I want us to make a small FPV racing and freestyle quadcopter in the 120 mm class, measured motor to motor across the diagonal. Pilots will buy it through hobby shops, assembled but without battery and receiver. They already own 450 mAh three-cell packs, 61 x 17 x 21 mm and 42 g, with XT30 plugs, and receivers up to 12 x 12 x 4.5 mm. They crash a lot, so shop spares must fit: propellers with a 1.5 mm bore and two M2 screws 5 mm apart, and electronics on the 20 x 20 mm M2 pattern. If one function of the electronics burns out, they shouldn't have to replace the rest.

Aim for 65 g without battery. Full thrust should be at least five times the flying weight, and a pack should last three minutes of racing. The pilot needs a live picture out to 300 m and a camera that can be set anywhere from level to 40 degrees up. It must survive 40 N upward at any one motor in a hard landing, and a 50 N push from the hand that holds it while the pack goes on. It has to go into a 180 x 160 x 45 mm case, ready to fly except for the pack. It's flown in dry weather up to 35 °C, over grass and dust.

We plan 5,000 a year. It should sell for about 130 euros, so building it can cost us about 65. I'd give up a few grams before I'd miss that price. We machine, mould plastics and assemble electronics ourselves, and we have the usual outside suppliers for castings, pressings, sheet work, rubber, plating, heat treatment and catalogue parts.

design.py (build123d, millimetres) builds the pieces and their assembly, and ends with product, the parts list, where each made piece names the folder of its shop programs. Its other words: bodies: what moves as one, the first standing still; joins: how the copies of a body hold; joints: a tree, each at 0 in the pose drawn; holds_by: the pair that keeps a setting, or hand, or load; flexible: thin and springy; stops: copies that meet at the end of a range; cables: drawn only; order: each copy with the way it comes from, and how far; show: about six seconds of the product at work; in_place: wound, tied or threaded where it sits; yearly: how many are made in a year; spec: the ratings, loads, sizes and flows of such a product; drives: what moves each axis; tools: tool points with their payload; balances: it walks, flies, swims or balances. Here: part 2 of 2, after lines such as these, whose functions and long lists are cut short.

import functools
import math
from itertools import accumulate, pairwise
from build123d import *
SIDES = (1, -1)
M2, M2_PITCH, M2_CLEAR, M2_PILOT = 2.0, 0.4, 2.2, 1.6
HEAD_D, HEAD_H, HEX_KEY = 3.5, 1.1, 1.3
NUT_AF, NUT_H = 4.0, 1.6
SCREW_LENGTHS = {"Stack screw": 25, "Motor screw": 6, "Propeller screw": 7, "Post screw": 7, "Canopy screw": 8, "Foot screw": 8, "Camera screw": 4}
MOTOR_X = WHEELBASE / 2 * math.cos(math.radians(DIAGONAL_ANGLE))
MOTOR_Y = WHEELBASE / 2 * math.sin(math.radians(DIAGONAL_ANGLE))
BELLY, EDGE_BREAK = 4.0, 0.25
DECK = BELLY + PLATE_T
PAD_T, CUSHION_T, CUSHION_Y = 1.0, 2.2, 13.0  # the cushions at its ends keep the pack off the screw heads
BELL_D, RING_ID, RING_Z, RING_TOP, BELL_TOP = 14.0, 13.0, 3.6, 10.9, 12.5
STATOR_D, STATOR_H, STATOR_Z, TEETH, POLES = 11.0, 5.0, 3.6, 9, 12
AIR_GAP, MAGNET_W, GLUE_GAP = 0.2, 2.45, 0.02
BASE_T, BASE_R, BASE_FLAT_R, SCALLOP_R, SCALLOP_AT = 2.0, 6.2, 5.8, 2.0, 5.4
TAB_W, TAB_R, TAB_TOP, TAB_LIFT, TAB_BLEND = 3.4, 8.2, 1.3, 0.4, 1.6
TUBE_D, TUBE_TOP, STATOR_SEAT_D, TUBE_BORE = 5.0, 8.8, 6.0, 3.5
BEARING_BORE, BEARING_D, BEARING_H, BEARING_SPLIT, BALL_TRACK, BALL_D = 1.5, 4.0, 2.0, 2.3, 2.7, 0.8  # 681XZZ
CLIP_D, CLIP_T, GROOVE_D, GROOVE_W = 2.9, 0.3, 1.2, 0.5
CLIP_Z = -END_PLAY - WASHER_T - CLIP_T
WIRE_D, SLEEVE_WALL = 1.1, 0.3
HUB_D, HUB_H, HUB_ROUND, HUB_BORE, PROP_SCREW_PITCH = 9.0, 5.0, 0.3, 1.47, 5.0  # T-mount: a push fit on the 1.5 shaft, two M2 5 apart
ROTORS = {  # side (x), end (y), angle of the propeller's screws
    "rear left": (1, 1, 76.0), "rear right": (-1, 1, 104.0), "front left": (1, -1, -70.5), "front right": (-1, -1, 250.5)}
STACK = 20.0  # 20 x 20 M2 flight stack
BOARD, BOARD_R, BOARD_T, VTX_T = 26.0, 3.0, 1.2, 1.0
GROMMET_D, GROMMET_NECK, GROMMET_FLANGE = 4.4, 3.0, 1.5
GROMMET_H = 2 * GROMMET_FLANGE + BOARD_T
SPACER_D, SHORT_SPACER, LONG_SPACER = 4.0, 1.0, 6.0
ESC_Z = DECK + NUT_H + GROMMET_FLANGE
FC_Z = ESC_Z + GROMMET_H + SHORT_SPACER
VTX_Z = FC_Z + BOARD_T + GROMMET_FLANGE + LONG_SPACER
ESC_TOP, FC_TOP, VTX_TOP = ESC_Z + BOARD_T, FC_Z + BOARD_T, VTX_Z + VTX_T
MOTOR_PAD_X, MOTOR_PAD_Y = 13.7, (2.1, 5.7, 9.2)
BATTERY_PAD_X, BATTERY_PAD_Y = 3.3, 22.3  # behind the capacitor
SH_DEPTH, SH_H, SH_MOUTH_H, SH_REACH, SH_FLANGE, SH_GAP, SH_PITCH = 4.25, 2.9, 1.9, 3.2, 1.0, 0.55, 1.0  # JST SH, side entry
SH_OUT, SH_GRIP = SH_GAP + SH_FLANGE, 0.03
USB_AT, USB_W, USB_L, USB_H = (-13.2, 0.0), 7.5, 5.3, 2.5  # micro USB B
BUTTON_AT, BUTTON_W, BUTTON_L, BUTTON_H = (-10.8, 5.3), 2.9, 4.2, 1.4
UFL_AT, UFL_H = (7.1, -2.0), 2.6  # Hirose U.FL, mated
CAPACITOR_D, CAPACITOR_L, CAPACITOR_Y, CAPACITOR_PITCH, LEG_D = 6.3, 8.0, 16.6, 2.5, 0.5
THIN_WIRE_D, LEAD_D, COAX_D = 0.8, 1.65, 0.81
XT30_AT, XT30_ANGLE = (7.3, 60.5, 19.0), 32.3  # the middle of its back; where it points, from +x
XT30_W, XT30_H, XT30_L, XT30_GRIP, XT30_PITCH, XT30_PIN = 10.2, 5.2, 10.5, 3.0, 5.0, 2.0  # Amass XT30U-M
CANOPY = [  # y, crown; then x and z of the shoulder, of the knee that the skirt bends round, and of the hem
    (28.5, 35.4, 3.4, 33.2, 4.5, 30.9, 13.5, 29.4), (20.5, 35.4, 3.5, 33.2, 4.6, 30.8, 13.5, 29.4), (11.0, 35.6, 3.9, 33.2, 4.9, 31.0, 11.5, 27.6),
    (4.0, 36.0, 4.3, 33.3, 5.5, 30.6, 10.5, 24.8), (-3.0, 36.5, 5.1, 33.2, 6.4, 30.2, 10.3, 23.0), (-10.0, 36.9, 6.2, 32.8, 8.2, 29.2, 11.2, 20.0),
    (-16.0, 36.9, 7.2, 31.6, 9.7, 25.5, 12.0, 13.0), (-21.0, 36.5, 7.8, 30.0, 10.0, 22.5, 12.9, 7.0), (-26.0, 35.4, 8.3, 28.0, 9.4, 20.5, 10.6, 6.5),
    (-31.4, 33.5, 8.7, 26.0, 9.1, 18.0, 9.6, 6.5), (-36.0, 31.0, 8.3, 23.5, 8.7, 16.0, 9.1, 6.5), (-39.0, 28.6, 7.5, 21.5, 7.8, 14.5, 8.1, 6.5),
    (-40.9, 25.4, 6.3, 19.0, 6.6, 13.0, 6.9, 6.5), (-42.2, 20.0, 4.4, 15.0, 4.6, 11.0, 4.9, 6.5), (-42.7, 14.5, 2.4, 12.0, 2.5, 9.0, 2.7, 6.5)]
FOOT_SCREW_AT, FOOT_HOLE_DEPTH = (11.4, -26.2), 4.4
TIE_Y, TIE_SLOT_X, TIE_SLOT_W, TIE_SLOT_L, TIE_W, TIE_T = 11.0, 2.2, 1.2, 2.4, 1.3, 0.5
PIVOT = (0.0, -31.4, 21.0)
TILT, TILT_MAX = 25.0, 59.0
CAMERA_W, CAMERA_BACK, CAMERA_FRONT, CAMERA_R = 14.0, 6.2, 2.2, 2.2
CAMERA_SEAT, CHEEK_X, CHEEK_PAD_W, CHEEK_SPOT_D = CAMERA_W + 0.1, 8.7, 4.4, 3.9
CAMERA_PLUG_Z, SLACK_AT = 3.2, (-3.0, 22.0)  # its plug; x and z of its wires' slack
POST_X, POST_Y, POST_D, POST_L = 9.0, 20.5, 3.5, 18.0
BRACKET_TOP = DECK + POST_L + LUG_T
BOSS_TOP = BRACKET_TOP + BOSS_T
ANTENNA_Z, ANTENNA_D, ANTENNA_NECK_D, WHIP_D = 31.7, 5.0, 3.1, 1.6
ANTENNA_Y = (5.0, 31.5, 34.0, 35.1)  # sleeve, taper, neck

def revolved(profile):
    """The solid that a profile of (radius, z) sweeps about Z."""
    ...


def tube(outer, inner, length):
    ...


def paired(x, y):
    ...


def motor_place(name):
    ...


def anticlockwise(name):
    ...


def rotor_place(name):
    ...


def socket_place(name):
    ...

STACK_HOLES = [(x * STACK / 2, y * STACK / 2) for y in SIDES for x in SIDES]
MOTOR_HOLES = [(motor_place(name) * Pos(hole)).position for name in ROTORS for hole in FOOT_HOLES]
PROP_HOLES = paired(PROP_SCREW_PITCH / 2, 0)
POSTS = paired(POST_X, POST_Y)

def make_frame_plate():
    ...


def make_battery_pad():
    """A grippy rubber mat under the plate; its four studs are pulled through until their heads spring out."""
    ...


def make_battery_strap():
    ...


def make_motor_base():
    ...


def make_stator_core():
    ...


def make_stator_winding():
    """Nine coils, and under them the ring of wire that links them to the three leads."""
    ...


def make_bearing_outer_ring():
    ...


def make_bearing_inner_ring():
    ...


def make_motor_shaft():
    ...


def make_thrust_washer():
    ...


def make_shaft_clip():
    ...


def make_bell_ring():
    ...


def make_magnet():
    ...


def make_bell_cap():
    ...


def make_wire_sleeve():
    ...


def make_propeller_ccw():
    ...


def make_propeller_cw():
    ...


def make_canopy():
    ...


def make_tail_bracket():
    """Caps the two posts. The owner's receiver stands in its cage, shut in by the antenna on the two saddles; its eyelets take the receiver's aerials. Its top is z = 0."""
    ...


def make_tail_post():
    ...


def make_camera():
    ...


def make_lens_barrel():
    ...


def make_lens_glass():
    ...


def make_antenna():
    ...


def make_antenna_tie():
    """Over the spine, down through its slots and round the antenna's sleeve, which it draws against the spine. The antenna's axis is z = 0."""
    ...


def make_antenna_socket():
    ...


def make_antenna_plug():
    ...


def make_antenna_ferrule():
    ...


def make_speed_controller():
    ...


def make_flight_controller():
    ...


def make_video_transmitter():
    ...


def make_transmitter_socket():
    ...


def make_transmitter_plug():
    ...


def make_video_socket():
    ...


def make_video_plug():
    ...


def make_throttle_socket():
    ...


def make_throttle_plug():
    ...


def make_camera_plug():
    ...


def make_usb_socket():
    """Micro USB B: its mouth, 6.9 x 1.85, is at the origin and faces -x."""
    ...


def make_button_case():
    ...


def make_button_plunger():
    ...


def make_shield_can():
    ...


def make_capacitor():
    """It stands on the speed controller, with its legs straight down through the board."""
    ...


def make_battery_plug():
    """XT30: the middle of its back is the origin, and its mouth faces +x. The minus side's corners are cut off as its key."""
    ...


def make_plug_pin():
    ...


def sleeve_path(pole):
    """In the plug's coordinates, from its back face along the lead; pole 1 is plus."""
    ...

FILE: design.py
def lead_sleeve(pole):
    path = sleeve_path(pole)
    with BuildPart() as sleeve:
        with BuildSketch(Plane(path @ 0, z_dir=path % 0)):
            Circle(LEAD_D / 2 + SLEEVE_WALL)
            Circle(LEAD_D / 2 + GLUE_GAP, mode=Mode.SUBTRACT)
        sweep(path=path)
    return sleeve.part


def make_plus_sleeve():
    return lead_sleeve(1)


def make_minus_sleeve():
    return lead_sleeve(-1)


# ======== Small standard parts

def button_screw(name):
    """Its origin is under the head, and the shank points to -z."""
    length = SCREW_LENGTHS[name]
    with BuildPart() as screw:
        with BuildSketch(Plane.XZ):
            with BuildLine():
                Polyline((0.95, HEAD_H), (0, HEAD_H), (0, -length), (M2 / 2 - 0.2, -length), (M2 / 2, 0.2 - length), (M2 / 2, 0), (HEAD_D / 2, 0), (HEAD_D / 2, 0.25))
                RadiusArc((HEAD_D / 2, 0.25), (0.95, HEAD_H), -2.0)
            make_face()
        revolve(axis=Axis.Z)
        with BuildSketch(Plane.XY.offset(HEAD_H)):
            RegularPolygon(HEX_KEY / 2, 6, major_radius=False)
        extrude(amount=-0.8, mode=Mode.SUBTRACT)
    return screw.part


def make_nylon_nut():
    with BuildPart() as nut:
        with BuildSketch():
            RegularPolygon(NUT_AF / 2, 6, major_radius=False, rotation=90)
        extrude(amount=NUT_H)
        Hole(M2 / 2)
    return nut.part


def make_grommet():
    outer, neck, bore = GROMMET_D / 2, GROMMET_NECK / 2, M2 / 2 + 0.02
    with BuildPart() as grommet:
        add(revolved([(bore, 0), (outer - 0.3, 0), (outer, 0.3), (outer, GROMMET_FLANGE), (neck, GROMMET_FLANGE), (neck, GROMMET_FLANGE + BOARD_T),
                      (outer, GROMMET_FLANGE + BOARD_T), (outer, GROMMET_H - 0.3), (outer - 0.3, GROMMET_H), (bore, GROMMET_H)]))
    return grommet.part


def make_short_spacer():
    return tube(SPACER_D, M2_CLEAR, SHORT_SPACER)


def make_long_spacer():
    return tube(SPACER_D, M2_CLEAR, LONG_SPACER)


CAMERA_PLACE = Location(PIVOT, (-TILT, 0, 0))
CAMERA_PLUG_PLACE = CAMERA_PLACE * Location((0, CAMERA_BACK, CAMERA_PLUG_Z), (0, 0, 90))
PLUG_PLACE = Location(XT30_AT, (0, 0, XT30_ANGLE))
UFL_PLACE = Pos(*UFL_AT, VTX_TOP)
BEARING_Z = (0, TUBE_TOP - BEARING_H)

if __name__ == "__main__":
    fixed = [motor_place(name) for name in ROTORS]
    turning = [rotor_place(name) for name in ROTORS]
    stack = lambda *heights: [Pos(x, y, z) for z in heights for x, y in STACK_HOLES]
    from_below = lambda holes: [Location((x, y, BELLY), (180, 0, 0)) for x, y, *_ in map(tuple, holes)]
    copies = lambda piece, places: [place * piece for place in places]
    hubs = lambda hand: [rotor_place(name) * Pos(0, 0, BELL_TOP) * Rot(0, 0, 0 if hand else 180) for name in ROTORS if anticlockwise(name) == hand]
    assembly = Compound(children=[
        Pos(0, 0, BELLY) * make_frame_plate(),  # Frame plate-1
        Pos(0, 0, BELLY) * make_battery_pad(),  # Battery pad-1
        make_battery_strap(),  # Battery strap-1
        *copies(make_motor_base(), fixed),  # Motor base
        *copies(make_stator_core(), [place * Pos(0, 0, STATOR_Z) for place in fixed]),  # Stator core
        *copies(make_stator_winding(), [place * Pos(0, 0, STATOR_Z) for place in fixed]),  # Stator winding
        *copies(make_bearing_outer_ring(), [place * Pos(0, 0, z) for place in fixed for z in BEARING_Z]),  # Bearing outer ring
        *copies(make_bearing_inner_ring(), [place * Pos(0, 0, z) for place in fixed for z in BEARING_Z]),  # Bearing inner ring
        *copies(make_wire_sleeve(), fixed),  # Wire sleeve
        *copies(button_screw("Motor screw"), from_below(MOTOR_HOLES)),  # Motor screw
        *copies(make_motor_shaft(), turning),  # Motor shaft
        *copies(make_bell_cap(), turning),  # Bell cap
        *copies(make_bell_ring(), turning),  # Bell ring
        *copies(make_magnet(), [place * Rot(0, 0, 360 * k / POLES) for place in turning for k in range(POLES)]),  # Magnet
        *copies(make_thrust_washer(), [place * Pos(0, 0, CLIP_Z + CLIP_T) for place in turning]),  # Thrust washer
        *copies(make_shaft_clip(), [place * Pos(0, 0, CLIP_Z) for place in turning]),  # Shaft clip
        *copies(make_propeller_ccw(), hubs(True)),  # Propeller CCW
        *copies(make_propeller_cw(), hubs(False)),  # Propeller CW
        *copies(button_screw("Propeller screw"), [place * Pos(x, y, BELL_TOP + HUB_H) for place in turning for x, y in PROP_HOLES]),  # Propeller screw
        *copies(button_screw("Stack screw"), from_below(STACK_HOLES)),  # Stack screw
        *copies(make_nylon_nut(), stack(DECK, VTX_TOP)),  # Nylon nut
        *copies(make_grommet(), stack(ESC_Z - GROMMET_FLANGE, FC_Z - GROMMET_FLANGE)),  # Grommet
        *copies(make_short_spacer(), stack(ESC_TOP + GROMMET_FLANGE)),  # Short spacer
        *copies(make_long_spacer(), stack(FC_TOP + GROMMET_FLANGE)),  # Long spacer
        Pos(0, 0, ESC_Z) * make_speed_controller(),  # Speed controller-1
        Pos(0, 0, FC_Z) * make_flight_controller(),  # Flight controller-1
        Pos(0, 0, VTX_Z) * make_video_transmitter(),  # Video transmitter-1
        Pos(0, CAPACITOR_Y, ESC_TOP) * make_capacitor(),  # Capacitor-1
        *copies(make_throttle_socket(), [socket_place("throttle in"), socket_place("throttle out")]),  # Throttle socket
        *copies(make_throttle_plug(), [socket_place("throttle in"), socket_place("throttle out")]),  # Throttle plug
        socket_place("video") * make_video_socket(),  # Video socket-1
        socket_place("video") * make_video_plug(),  # Video plug-1
        Pos(*USB_AT, FC_TOP) * make_usb_socket(),  # USB socket-1
        socket_place("transmitter") * make_transmitter_socket(),  # Transmitter socket-1
        socket_place("transmitter") * make_transmitter_plug(),  # Transmitter plug-1
        Pos(*BUTTON_AT, VTX_TOP) * make_button_case(),  # Button case-1
        Pos(*BUTTON_AT, VTX_TOP) * make_button_plunger(),  # Button plunger-1
        Pos(0, 0, VTX_TOP) * make_shield_can(),  # Shield can-1
        UFL_PLACE * make_antenna_socket(),  # Antenna socket-1
        UFL_PLACE * make_antenna_plug(),  # Antenna plug-1
        UFL_PLACE * make_antenna_ferrule(),  # Antenna ferrule-1
        PLUG_PLACE * make_battery_plug(),  # Battery plug-1
        *copies(make_plug_pin(), [PLUG_PLACE * Pos(0, pole * XT30_PITCH / 2) for pole in SIDES]),  # Plug pin
        PLUG_PLACE * make_plus_sleeve(),  # Plus sleeve-1
        PLUG_PLACE * make_minus_sleeve(),  # Minus sleeve-1
        *copies(make_tail_post(), [Pos(x, y, DECK) for x, y in POSTS]),  # Tail post
        *copies(button_screw("Post screw"), from_below(POSTS)),  # Post screw
        Pos(0, 0, BRACKET_TOP) * make_tail_bracket(),  # Tail bracket-1
        make_canopy(),  # Canopy-1
        *copies(button_screw("Canopy screw"), [Pos(x, y, BOSS_TOP) for x, y in POSTS]),  # Canopy screw
        *copies(button_screw("Foot screw"), from_below(paired(*FOOT_SCREW_AT))),  # Foot screw
        CAMERA_PLACE * make_camera(),  # Camera-1
        CAMERA_PLACE * make_lens_barrel(),  # Lens barrel-1
        CAMERA_PLACE * make_lens_glass(),  # Lens glass-1
        CAMERA_PLUG_PLACE * make_camera_plug(),  # Camera plug-1
        *copies(button_screw("Camera screw"), [Pos(PIVOT) * Rot(0, side * 90, 0) * Pos(0, 0, CHEEK_X) for side in SIDES]),  # Camera screw
        Pos(0, 0, ANTENNA_Z) * make_antenna(),  # Antenna-1
        Pos(0, TIE_Y, ANTENNA_Z) * make_antenna_tie(),  # Antenna tie-1
    ])


# ======== The product

def numbered(piece, count, first=1):
    return [f"{piece}-{n}" for n in range(first, first + count)]


def of_motor(piece, k, count=1):
    """The copies of a piece in motor k, counted from 0."""
    return numbered(piece, count, k * count + 1)


def cable(d, finish, stations, last="frame"):
    """A smooth run on the frame through stations, each a point or a pair of point and direction. The last may lie on another body."""
    stations = [station if len(tuple(station)) == 2 else (station, None) for station in stations]
    points = [Vector(point) for point, _ in stations]
    legs = [(b - a).normalized() for a, b in pairwise(points)]
    ways = [Vector(given or a + b).normalized() for (_, given), a, b in zip(stations, legs[:1] + legs, legs + legs[-1:])]
    bodies = ["frame"] * (len(points) - 1) + [last]
    return {"d": d, "finish": finish, "through": [[body, [round(v, 2) for v in point], [round(v, 3) for v in way]] for body, point, way in zip(bodies, points, ways)]}


def at(place, *point):
    return (place * Pos(*point)).position


def way(place, *direction):
    return at(place, *direction) - place.position


ARM_ROOT_WIRES = {  # on the +x side, from the arm's root to the edge of the board: the wires of the inner, middle and outer pad
    1: [[(25.0, 19.7, 8.6), (21.3, 16.9, 8.6), (18.6, 13.0, 8.8), (17.9, 8.5, 10.0), (17.5, 4.6, 11.9)],
        [(24.4, 20.8, 8.7), (20.0, 17.8, 8.6), (17.2, 14.9, 8.7), (16.8, 11.7, 9.5), (16.9, 7.7, 11.9)],
        [(23.8, 21.8, 8.9), (20.4, 19.6, 9.3), (18.7, 16.0, 10.3), (17.9, 11.8, 11.9)]],
    -1: [[(24.4, -22.3, 8.6), (20.8, -19.0, 8.6), (18.6, -14.5, 8.8), (17.9, -9.0, 10.0), (17.5, -4.6, 11.9)],
         [(23.8, -23.4, 8.6), (19.6, -20.4, 8.6), (17.2, -17.0, 8.7), (16.8, -12.3, 9.6), (17.1, -8.0, 11.6)],
         [(23.2, -24.4, 8.7), (19.7, -21.9, 9.3), (18.4, -17.5, 10.3), (17.9, -11.9, 11.9)]]}


def motor_wires(name):
    side, end, _ = ROTORS[name]
    place, rest = motor_place(name), WIRE_D / 2 + 0.03
    for k, (root, pad_y) in enumerate(zip(ARM_ROOT_WIRES[end], MOTOR_PAD_Y)):
        across = side * end * (1 - k) * WIRE_D
        exit_run = [at(place, r, across, z + rest) for r, z in ((4.2, BASE_T), (BASE_FLAT_R + 0.3, BASE_T), (TAB_R, TAB_TOP + 0.05), (11.0, 0.5))]
        on_arm = [(at(place, r, across, rest), way(place, 1, 0, 0)) for r in (14.5, 21.0)]
        stripped, tip = ((side * (MOTOR_PAD_X + x), end * pad_y, ESC_TOP + rest) for x in (1.1, -0.6))
        yield cable(WIRE_D, BLACK, [*exit_run, *on_arm, *((side * x, y, z) for x, y, z in root), (stripped, (-side, -end * 0.4, 0.1))])
        yield cable(WIRE_D - 0.1, "nickel", [stripped, tip])  # its tinned end, soldered to the pad


def battery_lead(pole, finish, free_run):
    path = sleeve_path(pole).edges()[-1]
    pad = (-pole * BATTERY_PAD_X, BATTERY_PAD_Y, ESC_TOP + LEAD_D / 2)
    return cable(LEAD_D, finish, [pad, *free_run, *((at(PLUG_PLACE, path @ t), way(PLUG_PLACE, -(path % t))) for t in (1, 0.5, 0))])


def pole_at(place, poles, k):
    """Where wire k leaves the back of a plug."""
    return at(place, SH_OUT, (k - (poles - 1) / 2) * SH_PITCH, SH_H / 2)


def bend(start, heading, toward, radius, quarters=2):
    """A wire's stations along a round bend that sets out from start along heading."""
    heading, toward = Vector(heading), Vector(toward)
    turns = [(math.sin(k * math.pi / 4), math.cos(k * math.pi / 4)) for k in range(2 * quarters + 1)]
    return [(Vector(start) + (heading * sin + toward * (1 - cos)) * radius, heading * cos + toward * sin) for sin, cos in turns]


def video_wires():
    radius, left, right, ahead = 3 * THIN_WIRE_D + 0.05, (1, 0, 0), (-1, 0, 0), (0, -1, 0)  # as the craft sees them
    for k, finish in enumerate((BLACK, RED, YELLOW, WHITE)):  # ground, 5 V, video out, control
        start, far = pole_at(socket_place("video"), 7, 6 - k), pole_at(socket_place("transmitter"), 4, k)
        yield cable(THIN_WIRE_D, finish, [*bend(start, left, ABOVE, radius), *bend(far - Vector(0.8, 0, 2 * radius), right, ABOVE, radius), (far, left)])
    for k, finish in enumerate((BLACK, RED, YELLOW)):  # ground, 5 V, video in; an S between the boards is the slack for tilting the camera and lifting the canopy
        start, far = pole_at(socket_place("video"), 7, 2 - k), pole_at(CAMERA_PLUG_PLACE, 3, 2 - k)
        slack = bend((SLACK_AT[0], start.Y, SLACK_AT[1]), right, ahead, radius + (2 - k) * SH_PITCH)
        slack += bend(slack[-1][0], left, ahead, radius + k * SH_PITCH, 1)[1:]
        yield cable(THIN_WIRE_D, finish, [*bend(start, left, ABOVE, radius), *slack, (far, way(CAMERA_PLUG_PLACE, -1, 0, 0))], "camera")


def antenna_lead():
    """From its plug under the sleeve, forward and up into the sleeve's front end: the loop is the slack for lifting the canopy."""
    radius, start = 3 * COAX_D + 0.07, at(UFL_PLACE, 0, 6.3, 2.0)
    rise = ANTENNA_Z - start.Z
    aside = math.sqrt(4 * radius ** 2 - rise ** 2)
    loop = bend((-aside, ANTENNA_Y[0] - 4.0, start.Z), (0, -1, 0), Vector(aside, 0, rise).normalized(), radius)
    return cable(COAX_D, BLACK, [*bend(start, (0, 1, 0), (-1, 0, 0), radius, 1), *bend((radius - aside, start.Y + radius, start.Z), (-1, 0, 0), (0, -1, 0), radius, 1),
                                 *loop, ((0, ANTENNA_Y[0], ANTENNA_Z), (0, 1, 0))])


def throttle_wires():
    for k, finish in enumerate((BLACK, RED, *[WHITE] * 4)):  # ground, battery, motors 1 to 4
        yield cable(THIN_WIRE_D, finish, bend(pole_at(socket_place("throttle in"), 6, k), (0, -1, 0), ABOVE, (FC_TOP - ESC_TOP) / 2))


def motor_steps(k, name):
    one = lambda piece: of_motor(piece, k)
    (outer_low, outer_top), (inner_low, inner_top) = of_motor("Bearing outer ring", k, 2), of_motor("Bearing inner ring", k, 2)
    # The magnets slide up the ring into the cap's notches. The finished bell is balanced with a dab of putty between two magnets
    bell = [{"put": one("Bell ring")}, put(one("Bell cap"), ABOVE, 4), put(of_motor("Magnet", k, POLES), BELOW, 8), put(one("Motor shaft"), BELOW, 16)]
    return [{"group": f"{name} motor", "steps": [
        {"put": one("Motor base")}, put([outer_low, inner_low], BELOW, 4), put([outer_top, inner_top], ABOVE, 4), put(one("Stator core") + one("Stator winding"), ABOVE, 8),
        put(one("Wire sleeve"), list(way(motor_place(name), 1, 0, 0)), 5), {"group": f"{name} bell", "steps": bell}, put([f"@{name} bell"], ABOVE, 14),
        put(one("Thrust washer"), BELOW, 3), put(one("Shaft clip"), list(way(rotor_place(name), -1, 0, 0)), 10)]}, put([f"@{name} motor"], ABOVE, 10)]


def put(names, source, travel):
    return {"put": names, "from": source, "travel": travel}


def screw(name, what, pitch=M2_PITCH):
    length = SCREW_LENGTHS[name]
    return {"bought": f"{what} M2x{length}, button head, hex socket {HEX_KEY}", "material": "steel", "finish": "blackened steel",
            "threads": [{"male": True, "d": M2, "pitch": pitch, "from": [0, 0, 0], "to": [0, 0, -length]}]}


def tapped(start, stop):
    return {"male": False, "d": M2, "pitch": M2_PITCH, "from": list(start), "to": list(stop)}


def sh_part(what, poles, grams):
    return {"bought": f"JST SH {poles}-pole {what}, 1.0 pitch, 1 A", "material": "PA6", "finish": "#c9bd92 plastic", "grams": grams}


ABOVE, BELOW = [0, 0, 1], [0, 0, -1]
BLACK, RED, YELLOW, WHITE = "#101010 plastic", "#e01c1c plastic", "#f4d428 plastic", "white plastic"
PROPELLERS = {"rear left": "Propeller CCW-1", "rear right": "Propeller CW-1", "front left": "Propeller CW-2", "front right": "Propeller CCW-2"}
STATOR = "wound stator 1105 for a brushless motor, 9 teeth, 5000 rpm/V, 0.33 ohm, 11.1 V"
BEARING = "ball bearing 681XZZ 1.5x4x2"
CAMERA = "FPV camera 14 x 14, 1.8 mm lens, 5 V 110 mA"
PATCHED = "screw with nylon thread lock patch"  # liquid thread lock would crack the plastics
XT30 = "XT30U-M battery plug 15 A, 30 A peak"
BUTTON = "tactile push button 3 x 4, 12 V 50 mA"
VOLTS, TORQUE_CONSTANT, RATED_AMPS, TOP_RPM = 11.1, 0.00191, 3.0, 38000
# Full throttle on a full pack (12.6 V, 0.085 ohm), through 0.35 ohm of winding and bridge, with a propeller that takes 9 A at 32,000 rpm:
PEAK_AMPS, PEAK_THRUST = 12.0, 2.3  # one motor alone, at 37,000 rpm
CLIMB_AMPS = 8.2  # each of all four together, with the pack held to 30 A, at 30,500 rpm and 1.55 N

product = {
    "name": "ATOMRC Dodo D120 Pro FPV quadcopter",
    "yearly": 5000,
    "pieces": {
        "Frame plate": {"folder": "frame_plate", "material": "phenolic laminate", "finish": "#3a3a3a plastic"},
        "Canopy": {"folder": "canopy", "material": "PC", "finish": "#b81c1c plastic"},
        "Tail bracket": {"folder": "tail_bracket", "material": "PA6", "finish": "#b02a2e plastic"},
        "Propeller CCW": {"folder": "propeller_ccw", "material": "PA6", "finish": "#262626 plastic"},
        "Propeller CW": {"folder": "propeller_cw", "material": "PA6", "finish": "#262626 plastic"},
        "Battery pad": {"folder": "battery_pad", "material": "rubber EPDM", "finish": "black rubber"},
        "Motor base": {"folder": "motor_base", "material": "aluminium 7075-T6", "finish": "black anodised aluminium"},
        "Bell cap": {"folder": "bell_cap", "material": "aluminium 7075-T6", "finish": "black anodised aluminium"},
        "Bell ring": {"folder": "bell_ring", "material": "mild steel S235", "finish": "nickel"},
        "Motor shaft": {"folder": "motor_shaft", "material": "stainless steel 420", "finish": "stainless steel"},
        "Speed controller": {"folder": "speed_controller", "material": "FR4", "finish": "#74323a plastic"},
        "Flight controller": {"folder": "flight_controller", "material": "FR4", "finish": "#74323a plastic"},
        "Video transmitter": {"folder": "video_transmitter", "material": "FR4", "finish": "#74323a plastic"},
        "Stator core": {"bought": STATOR, "material": "electrical steel M270-35A", "finish": "#2f4a2c paint", "grams": 1.5},
        "Stator winding": {"bought": STATOR, "material": "copper", "finish": "copper", "grams": 0.7},
        "Magnet": {"bought": "arc magnet N52SH, 13 x 11.4 x 5, 2.45 wide", "material": "neodymium", "finish": "nickel", "grams": 0.073},
        "Bearing outer ring": {"bought": BEARING, "material": "steel", "finish": "steel", "grams": 0.08},
        "Bearing inner ring": {"bought": BEARING, "material": "steel", "finish": "steel", "grams": 0.03},
        "Thrust washer": {"bought": "shim washer 1.5x2.5x0.4", "material": "brass C260", "finish": "brass"},
        "Shaft clip": {"bought": "E-clip DIN 6799, size 1.2", "material": "spring steel", "finish": "blackened steel", "flexible": True},
        "Wire sleeve": {"bought": "heat-shrink sleeve 4 mm, adhesive-lined, 4 long", "material": "rubber", "finish": "#303030 rubber"},
        "Motor screw": screw("Motor screw", "screw with thread lock"),
        "Propeller screw": screw("Propeller screw", PATCHED),
        "Stack screw": screw("Stack screw", "screw"),
        "Post screw": screw("Post screw", PATCHED),
        "Canopy screw": screw("Canopy screw", PATCHED),
        "Camera screw": screw("Camera screw", PATCHED),
        "Foot screw": screw("Foot screw", "thread-forming screw", -M2_PITCH),
        "Nylon nut": {"bought": "nylon hexagon nut M2", "material": "PA6", "finish": "#555555 plastic", "threads": [tapped((0, 0, 0), (0, 0, NUT_H))]},
        "Grommet": {"bought": "flight stack damping grommet M2 for a 3 mm hole", "material": "silicone", "finish": "black rubber"},
        "Short spacer": {"bought": "nylon spacer 2.2x4x1", "material": "PA6", "finish": "black plastic"},
        "Long spacer": {"bought": "nylon spacer 2.2x4x6", "material": "PA6", "finish": "black plastic"},
        "Tail post": {"bought": "round standoff M2x18, tapped through", "material": "aluminium 6061-T6", "finish": "black anodised aluminium", "threads": [tapped((0, 0, 0), (0, 0, POST_L))]},
        "Battery strap": {"bought": "hook-and-loop battery strap 15 x 110", "material": "fabric", "finish": "black fabric", "grams": 0.7},
        "Capacitor": {"bought": "polymer capacitor 100uF 25V, 6.3 x 8, 2.5 A ripple", "material": "aluminium", "finish": "black plastic", "grams": 0.4},
        "Throttle socket": sh_part("socket", 6, 0.12),
        "Throttle plug": sh_part("plug", 6, 0.08),
        "Video socket": sh_part("socket", 7, 0.14),
        "Video plug": sh_part("plug", 7, 0.09),
        "Transmitter socket": sh_part("socket", 4, 0.09),
        "Transmitter plug": sh_part("plug", 4, 0.06),
        "Camera plug": sh_part("plug", 3, 0.05),
        "USB socket": {"bought": "micro USB B socket, surface mount", "material": "stainless steel 304", "finish": "nickel", "grams": 0.25},
        "Button case": {"bought": BUTTON, "material": "PA6", "finish": "white plastic", "grams": 0.04},
        "Button plunger": {"bought": BUTTON, "material": "PA6", "finish": "#404040 plastic", "grams": 0.01},
        "Shield can": {"bought": "RF shield can 15 x 12 x 1.4", "material": "nickel silver", "finish": "#7c3c44 paint", "grams": 0.3},
        "Antenna socket": {"bought": "U.FL socket, surface mount", "material": "brass C260", "finish": "gold", "grams": 0.02},
        "Antenna plug": {"bought": "locking U.FL plug", "material": "brass C260", "finish": "white plastic", "grams": 0.08},
        "Antenna ferrule": {"bought": "locking U.FL plug", "material": "brass C260", "finish": "#f5e58a paint", "grams": 0.02},
        "Antenna": {"bought": "5.8 GHz sleeved dipole antenna", "material": "PVC", "finish": "#2c2c2c plastic", "grams": 0.9},
        "Antenna tie": {"bought": "miniature cable tie", "material": "PA6", "finish": "black plastic", "flexible": True},
        "Battery plug": {"bought": XT30, "material": "PA6", "finish": "#dcc020 plastic", "grams": 0.4},
        "Plug pin": {"bought": XT30, "material": "brass C360", "finish": "gold", "grams": 0.25},
        "Plus sleeve": {"bought": "heat-shrink sleeve 2.5 mm, adhesive-lined, 7.5 long", "material": "rubber", "finish": "#303030 rubber"},
        "Minus sleeve": {"bought": "heat-shrink sleeve 2.5 mm, adhesive-lined, 5.5 long", "material": "rubber", "finish": "#303030 rubber"},
        "Camera": {"bought": CAMERA, "material": "ABS", "finish": "#141414 plastic", "grams": 2.0,
                   "threads": [tapped((side * CAMERA_W / 2, 0, 0), (side * (CAMERA_W / 2 - 3), 0, 0)) for side in SIDES]},
        "Lens barrel": {"bought": CAMERA, "material": "ABS", "finish": "#1c1c1c plastic", "grams": 1.1},
        "Lens glass": {"bought": CAMERA, "material": "glass", "finish": "#34484a plastic", "grams": 0.2},
    },
    "bodies": {
        "frame": ["Frame plate-1"],
        **{f"{name} rotor": [PROPELLERS[name], *of_motor("Magnet", k, POLES), *of_motor("Bearing inner ring", k, 2), *of_motor("Propeller screw", k, 2),
                             *(f"{piece}-{k + 1}" for piece in ("Motor shaft", "Bell cap", "Bell ring", "Thrust washer", "Shaft clip"))] for k, name in enumerate(ROTORS)},
        "camera": ["Camera-1", "Lens barrel-1", "Lens glass-1", "Camera plug-1", *numbered("Camera screw", 2)],
    },

    "joins": [
        *([f"{a}-{k + 1}", f"{b}-{k + 1}", how] for k in range(len(ROTORS)) for a, b, how in (
            ("Stator core", "Motor base", "glue"), ("Shaft clip", "Motor shaft", "snap"),
            ("Motor shaft", "Bell cap", "press"), ("Bell cap", "Bell ring", "press"),  # each pressed to its shoulder and bonded
            ("Wire sleeve", "Motor base", "glue"))),  # shrunk on over its adhesive lining
        *([ring, f"Motor base-{k + 1}", "press"] for k in range(len(ROTORS)) for ring in of_motor("Bearing outer ring", k, 2)),  # a light press with retaining compound
        *([magnet, f"Bell ring-{k + 1}", "glue"] for k in range(len(ROTORS)) for magnet in of_motor("Magnet", k, POLES)),
        *([PROPELLERS[name], f"Motor shaft-{k + 1}", "press"] for k, name in enumerate(ROTORS)),  # pushed on by hand; its screws hold and drive it
        ["Battery pad-1", "Frame plate-1", "snap"], ["Antenna tie-1", "Canopy-1", "tie"], ["Antenna tie-1", "Antenna-1", "tie"],
        *([f"{part}-1", "Speed controller-1", "solder"] for part in ("Capacitor", "Throttle socket")),
        *([part, "Flight controller-1", "solder"] for part in ("Throttle socket-2", "Video socket-1", "USB socket-1")),
        *([f"{part}-1", "Video transmitter-1", "solder"] for part in ("Transmitter socket", "Button case", "Shield can", "Antenna socket")),
        *([f"{kind} plug-{n}", f"{kind} socket-{n}", "press"] for kind, n in (("Throttle", 1), ("Throttle", 2), ("Video", 1), ("Transmitter", 1))),
        ["Camera plug-1", "Camera-1", "press"],  # these five plugs are held by their contacts and friction ribs, and pull out by hand
        ["Antenna plug-1", "Antenna socket-1", "press"],  # it snaps on and locks
        ["Lens glass-1", "Lens barrel-1", "glue"], ["Lens barrel-1", "Camera-1", "glue"],
        ["Plus sleeve-1", "Plug pin-1", "glue"], ["Minus sleeve-1", "Plug pin-2", "glue"],  # shrunk on over their adhesive lining
    ],
    "joints": [
        *({"name": f"{name} rotor", "type": "hinge", "on": "frame", "moves": f"{name} rotor", "at": list(at(motor_place(name), 0, 0, TUBE_TOP / 2)), "axis": ABOVE if anticlockwise(name) else BELOW} for name in ROTORS),
        {"name": "camera tilt", "type": "hinge", "on": "frame", "moves": "camera", "at": list(PIVOT), "axis": [-1, 0, 0], "range": [-TILT, TILT_MAX - TILT], "holds_by": ["Canopy-1", "Camera-1"]},
    ],
    "stops": [{"joint": "camera tilt", "at": angle, "between": ["Lens barrel-1", "Canopy-1"]} for angle in (-TILT, TILT_MAX - TILT)],
    "drives": [{"joint": f"{name} rotor", "by": [f"Stator core-{k + 1}", f"Bell ring-{k + 1}"], "rated": TORQUE_CONSTANT * RATED_AMPS, "peak": TORQUE_CONSTANT * PEAK_AMPS,
                "speed": TOP_RPM * 6, "brake": False} for k, name in enumerate(ROTORS)],
    "tools": [{"on": "Battery pad-1", "at": [0, 0, BELLY - CUSHION_T], "payload_kg": 0.042}],  # the battery, which the owner straps on
    "balances": True,
    # Battery rail, 11.1 V (3 cells, 12.6 V full), 4 A in the hover and 30 A, where the speed controller holds it, for the seconds of a full-throttle climb: XT30 plug, red and black lead,
    #   Each motor, 12 A peak: one of the four 15 A bridges, pads J3 to J6, three black wires along the arm. The bridge brakes it; it has no encoder.
    #     Its processor shuts the bridge off when a blocked propeller gives no back-EMF.
    #   Flight controller, 0.6 A: throttle harness (ground, battery, four DShot signals), speed controller J2 to flight controller J1.
    # 5 V rail, 1.0 A drawn of 1.9 A, from the flight controller's converter, on its socket J2:
    #   video transmitter, 0.7 A at 300 mW: black, red, yellow (video) and white (control) to its J1; its J2 feeds the antenna's coaxial cable;
    #   camera, 0.11 A: black, red and yellow (video).
    # 4.6 V logic rail, 0.2 A, through one diode from the 5 V rail and one from USB, so that USB feeds nothing else: the flight controller's
    #   regulator, and the owner's receiver on the pads at that board's rear edge.
    # 3.3 V rails, from a regulator on each board: processors, gyro, text overlay and radio chip.
    # Stop: the craft has no switch and no fuse. Disarming or a lost radio link stops the throttle signals; pulling the XT30 cuts all.
    #   The flight controller measures the pack and warns in the video before it runs flat.
    "cables": [
        *(wire for name in ROTORS for wire in motor_wires(name)),
        battery_lead(1, RED, [(-2.0, 27.5, 13.3), (-1.1, 34.0, 14.1), (-0.6, 42.5, 15.4), (-0.2, 50.0, 17.6)]),
        battery_lead(-1, BLACK, [(2.9, 27.5, 13.3), (2.8, 34.0, 14.3), (2.6, 42.5, 15.8), (2.8, 50.0, 18.2)]),
        *video_wires(), *throttle_wires(), antenna_lead(),
    ],
    "order": [
        {"put": ["Frame plate-1"]}, put(numbered("Stack screw", 4), BELOW, 28), put(numbered("Nylon nut", 4), ABOVE, 24),
        put(["Battery pad-1"], BELOW, 6), {"put": ["Battery strap-1"], "in_place": "threaded"},
        *(step for k, name in enumerate(ROTORS) for step in motor_steps(k, name)), put(numbered("Motor screw", 16), BELOW, 8),
        {"group": "speed controller", "steps": [{"put": ["Speed controller-1"]}, put(["Throttle socket-1", "Capacitor-1"], ABOVE, 5), put(numbered("Grommet", 4), ABOVE, 5)]},
        put(["@speed controller"], ABOVE, 24),
        {"group": "battery lead", "steps": [{"put": ["Battery plug-1", *numbered("Plug pin", 2)]}, {"put": ["Plus sleeve-1", "Minus sleeve-1"], "in_place": "threaded"}]},
        put(["@battery lead"], ABOVE, 10), put(numbered("Short spacer", 4), ABOVE, 18),
        {"group": "flight controller", "steps": [{"put": ["Flight controller-1"]}, put(["Throttle socket-2", "Video socket-1", "USB socket-1"], ABOVE, 5), put(numbered("Grommet", 4, 5), ABOVE, 5)]},
        put(["@flight controller"], ABOVE, 18), put(numbered("Throttle plug", 2), [0, -1, 0], 5), put(["Video plug-1"], [1, 0, 0], 5), put(numbered("Long spacer", 4), ABOVE, 12),
        {"group": "transmitter", "steps": [{"put": ["Video transmitter-1"]}, put(["Transmitter socket-1", "Antenna socket-1"], ABOVE, 4),
                                           put(["Button case-1", "Button plunger-1"], ABOVE, 4), put(["Shield can-1"], ABOVE, 4)]},
        put(["@transmitter"], ABOVE, 8), put(numbered("Nylon nut", 4, 5), ABOVE, 5), put(["Transmitter plug-1"], [-1, 0, 0], 5),
        put(numbered("Post screw", 2), BELOW, 8), put(numbered("Tail post", 2), ABOVE, 6), put(["Tail bracket-1"], ABOVE, 4),
        # The plugs of antenna and camera hang on their leads: they go in while the canopy is held 15 mm above its place
        put(["Antenna plug-1", "Antenna ferrule-1"], ABOVE, 4),
        {"group": "camera", "steps": [{"put": ["Camera-1", "Lens barrel-1", "Lens glass-1"]}, put(["Camera plug-1"], list(way(CAMERA_PLUG_PLACE, 1, 0, 0)), 5)]},
        {"group": "canopy", "steps": [{"put": ["Canopy-1"]}, {"put": ["@camera"], "path": [list(way(CAMERA_PLACE, 0, 9, 0)), [0, 0, -25]]},
                                      put(["Camera screw-1"], [1, 0, 0], 6), put(["Camera screw-2"], [-1, 0, 0], 6),
                                      put(["Antenna-1"], BELOW, 10), {"put": ["Antenna tie-1"], "in_place": "tied"}]},  # tied on the bench, with the canopy on its back
        put(["@canopy"], ABOVE, 30), put(numbered("Canopy screw", 2), ABOVE, 10), put(numbered("Foot screw", 2), BELOW, 9),
        put(list(PROPELLERS.values()), ABOVE, 8), put(numbered("Propeller screw", 8), ABOVE, 9),
    ],
    "show": [
        {"move": {"camera tilt": -TILT}, "seconds": 0.7}, {"move": {"camera tilt": 15}, "seconds": 0.9},
        {"move": {f"{name} rotor": 360 for name in ROTORS}, "seconds": 1.4},
        {"move": {f"{name} rotor": 2880 for name in ROTORS}, "seconds": 3.0, "steady": True},
    ],
    "spec": {"grams": 65,
             "volts": VOLTS, "watts": 300, "mates": [["Frame plate-1", f"holes {STACK:g}"]],
             "loads": [{"on": "Canopy-1", "newtons": 50, "way": BELOW, "at": [0, CANOPY[4][0], CANOPY[4][1]]},  # a hand, while the pack is strapped on
                       *({"on": "Frame plate-1", "newtons": 40, "way": ABOVE, "at": [MOTOR_X, end * MOTOR_Y, BELLY]} for end in SIDES),  # a landing on one arm, at about 40 g
                       *({"on": PROPELLERS[name], "newtons": PEAK_THRUST, "way": ABOVE, "at": list(at(motor_place(name), 0, 0, BELL_TOP + HUB_H))} for name in ROTORS)]},
}
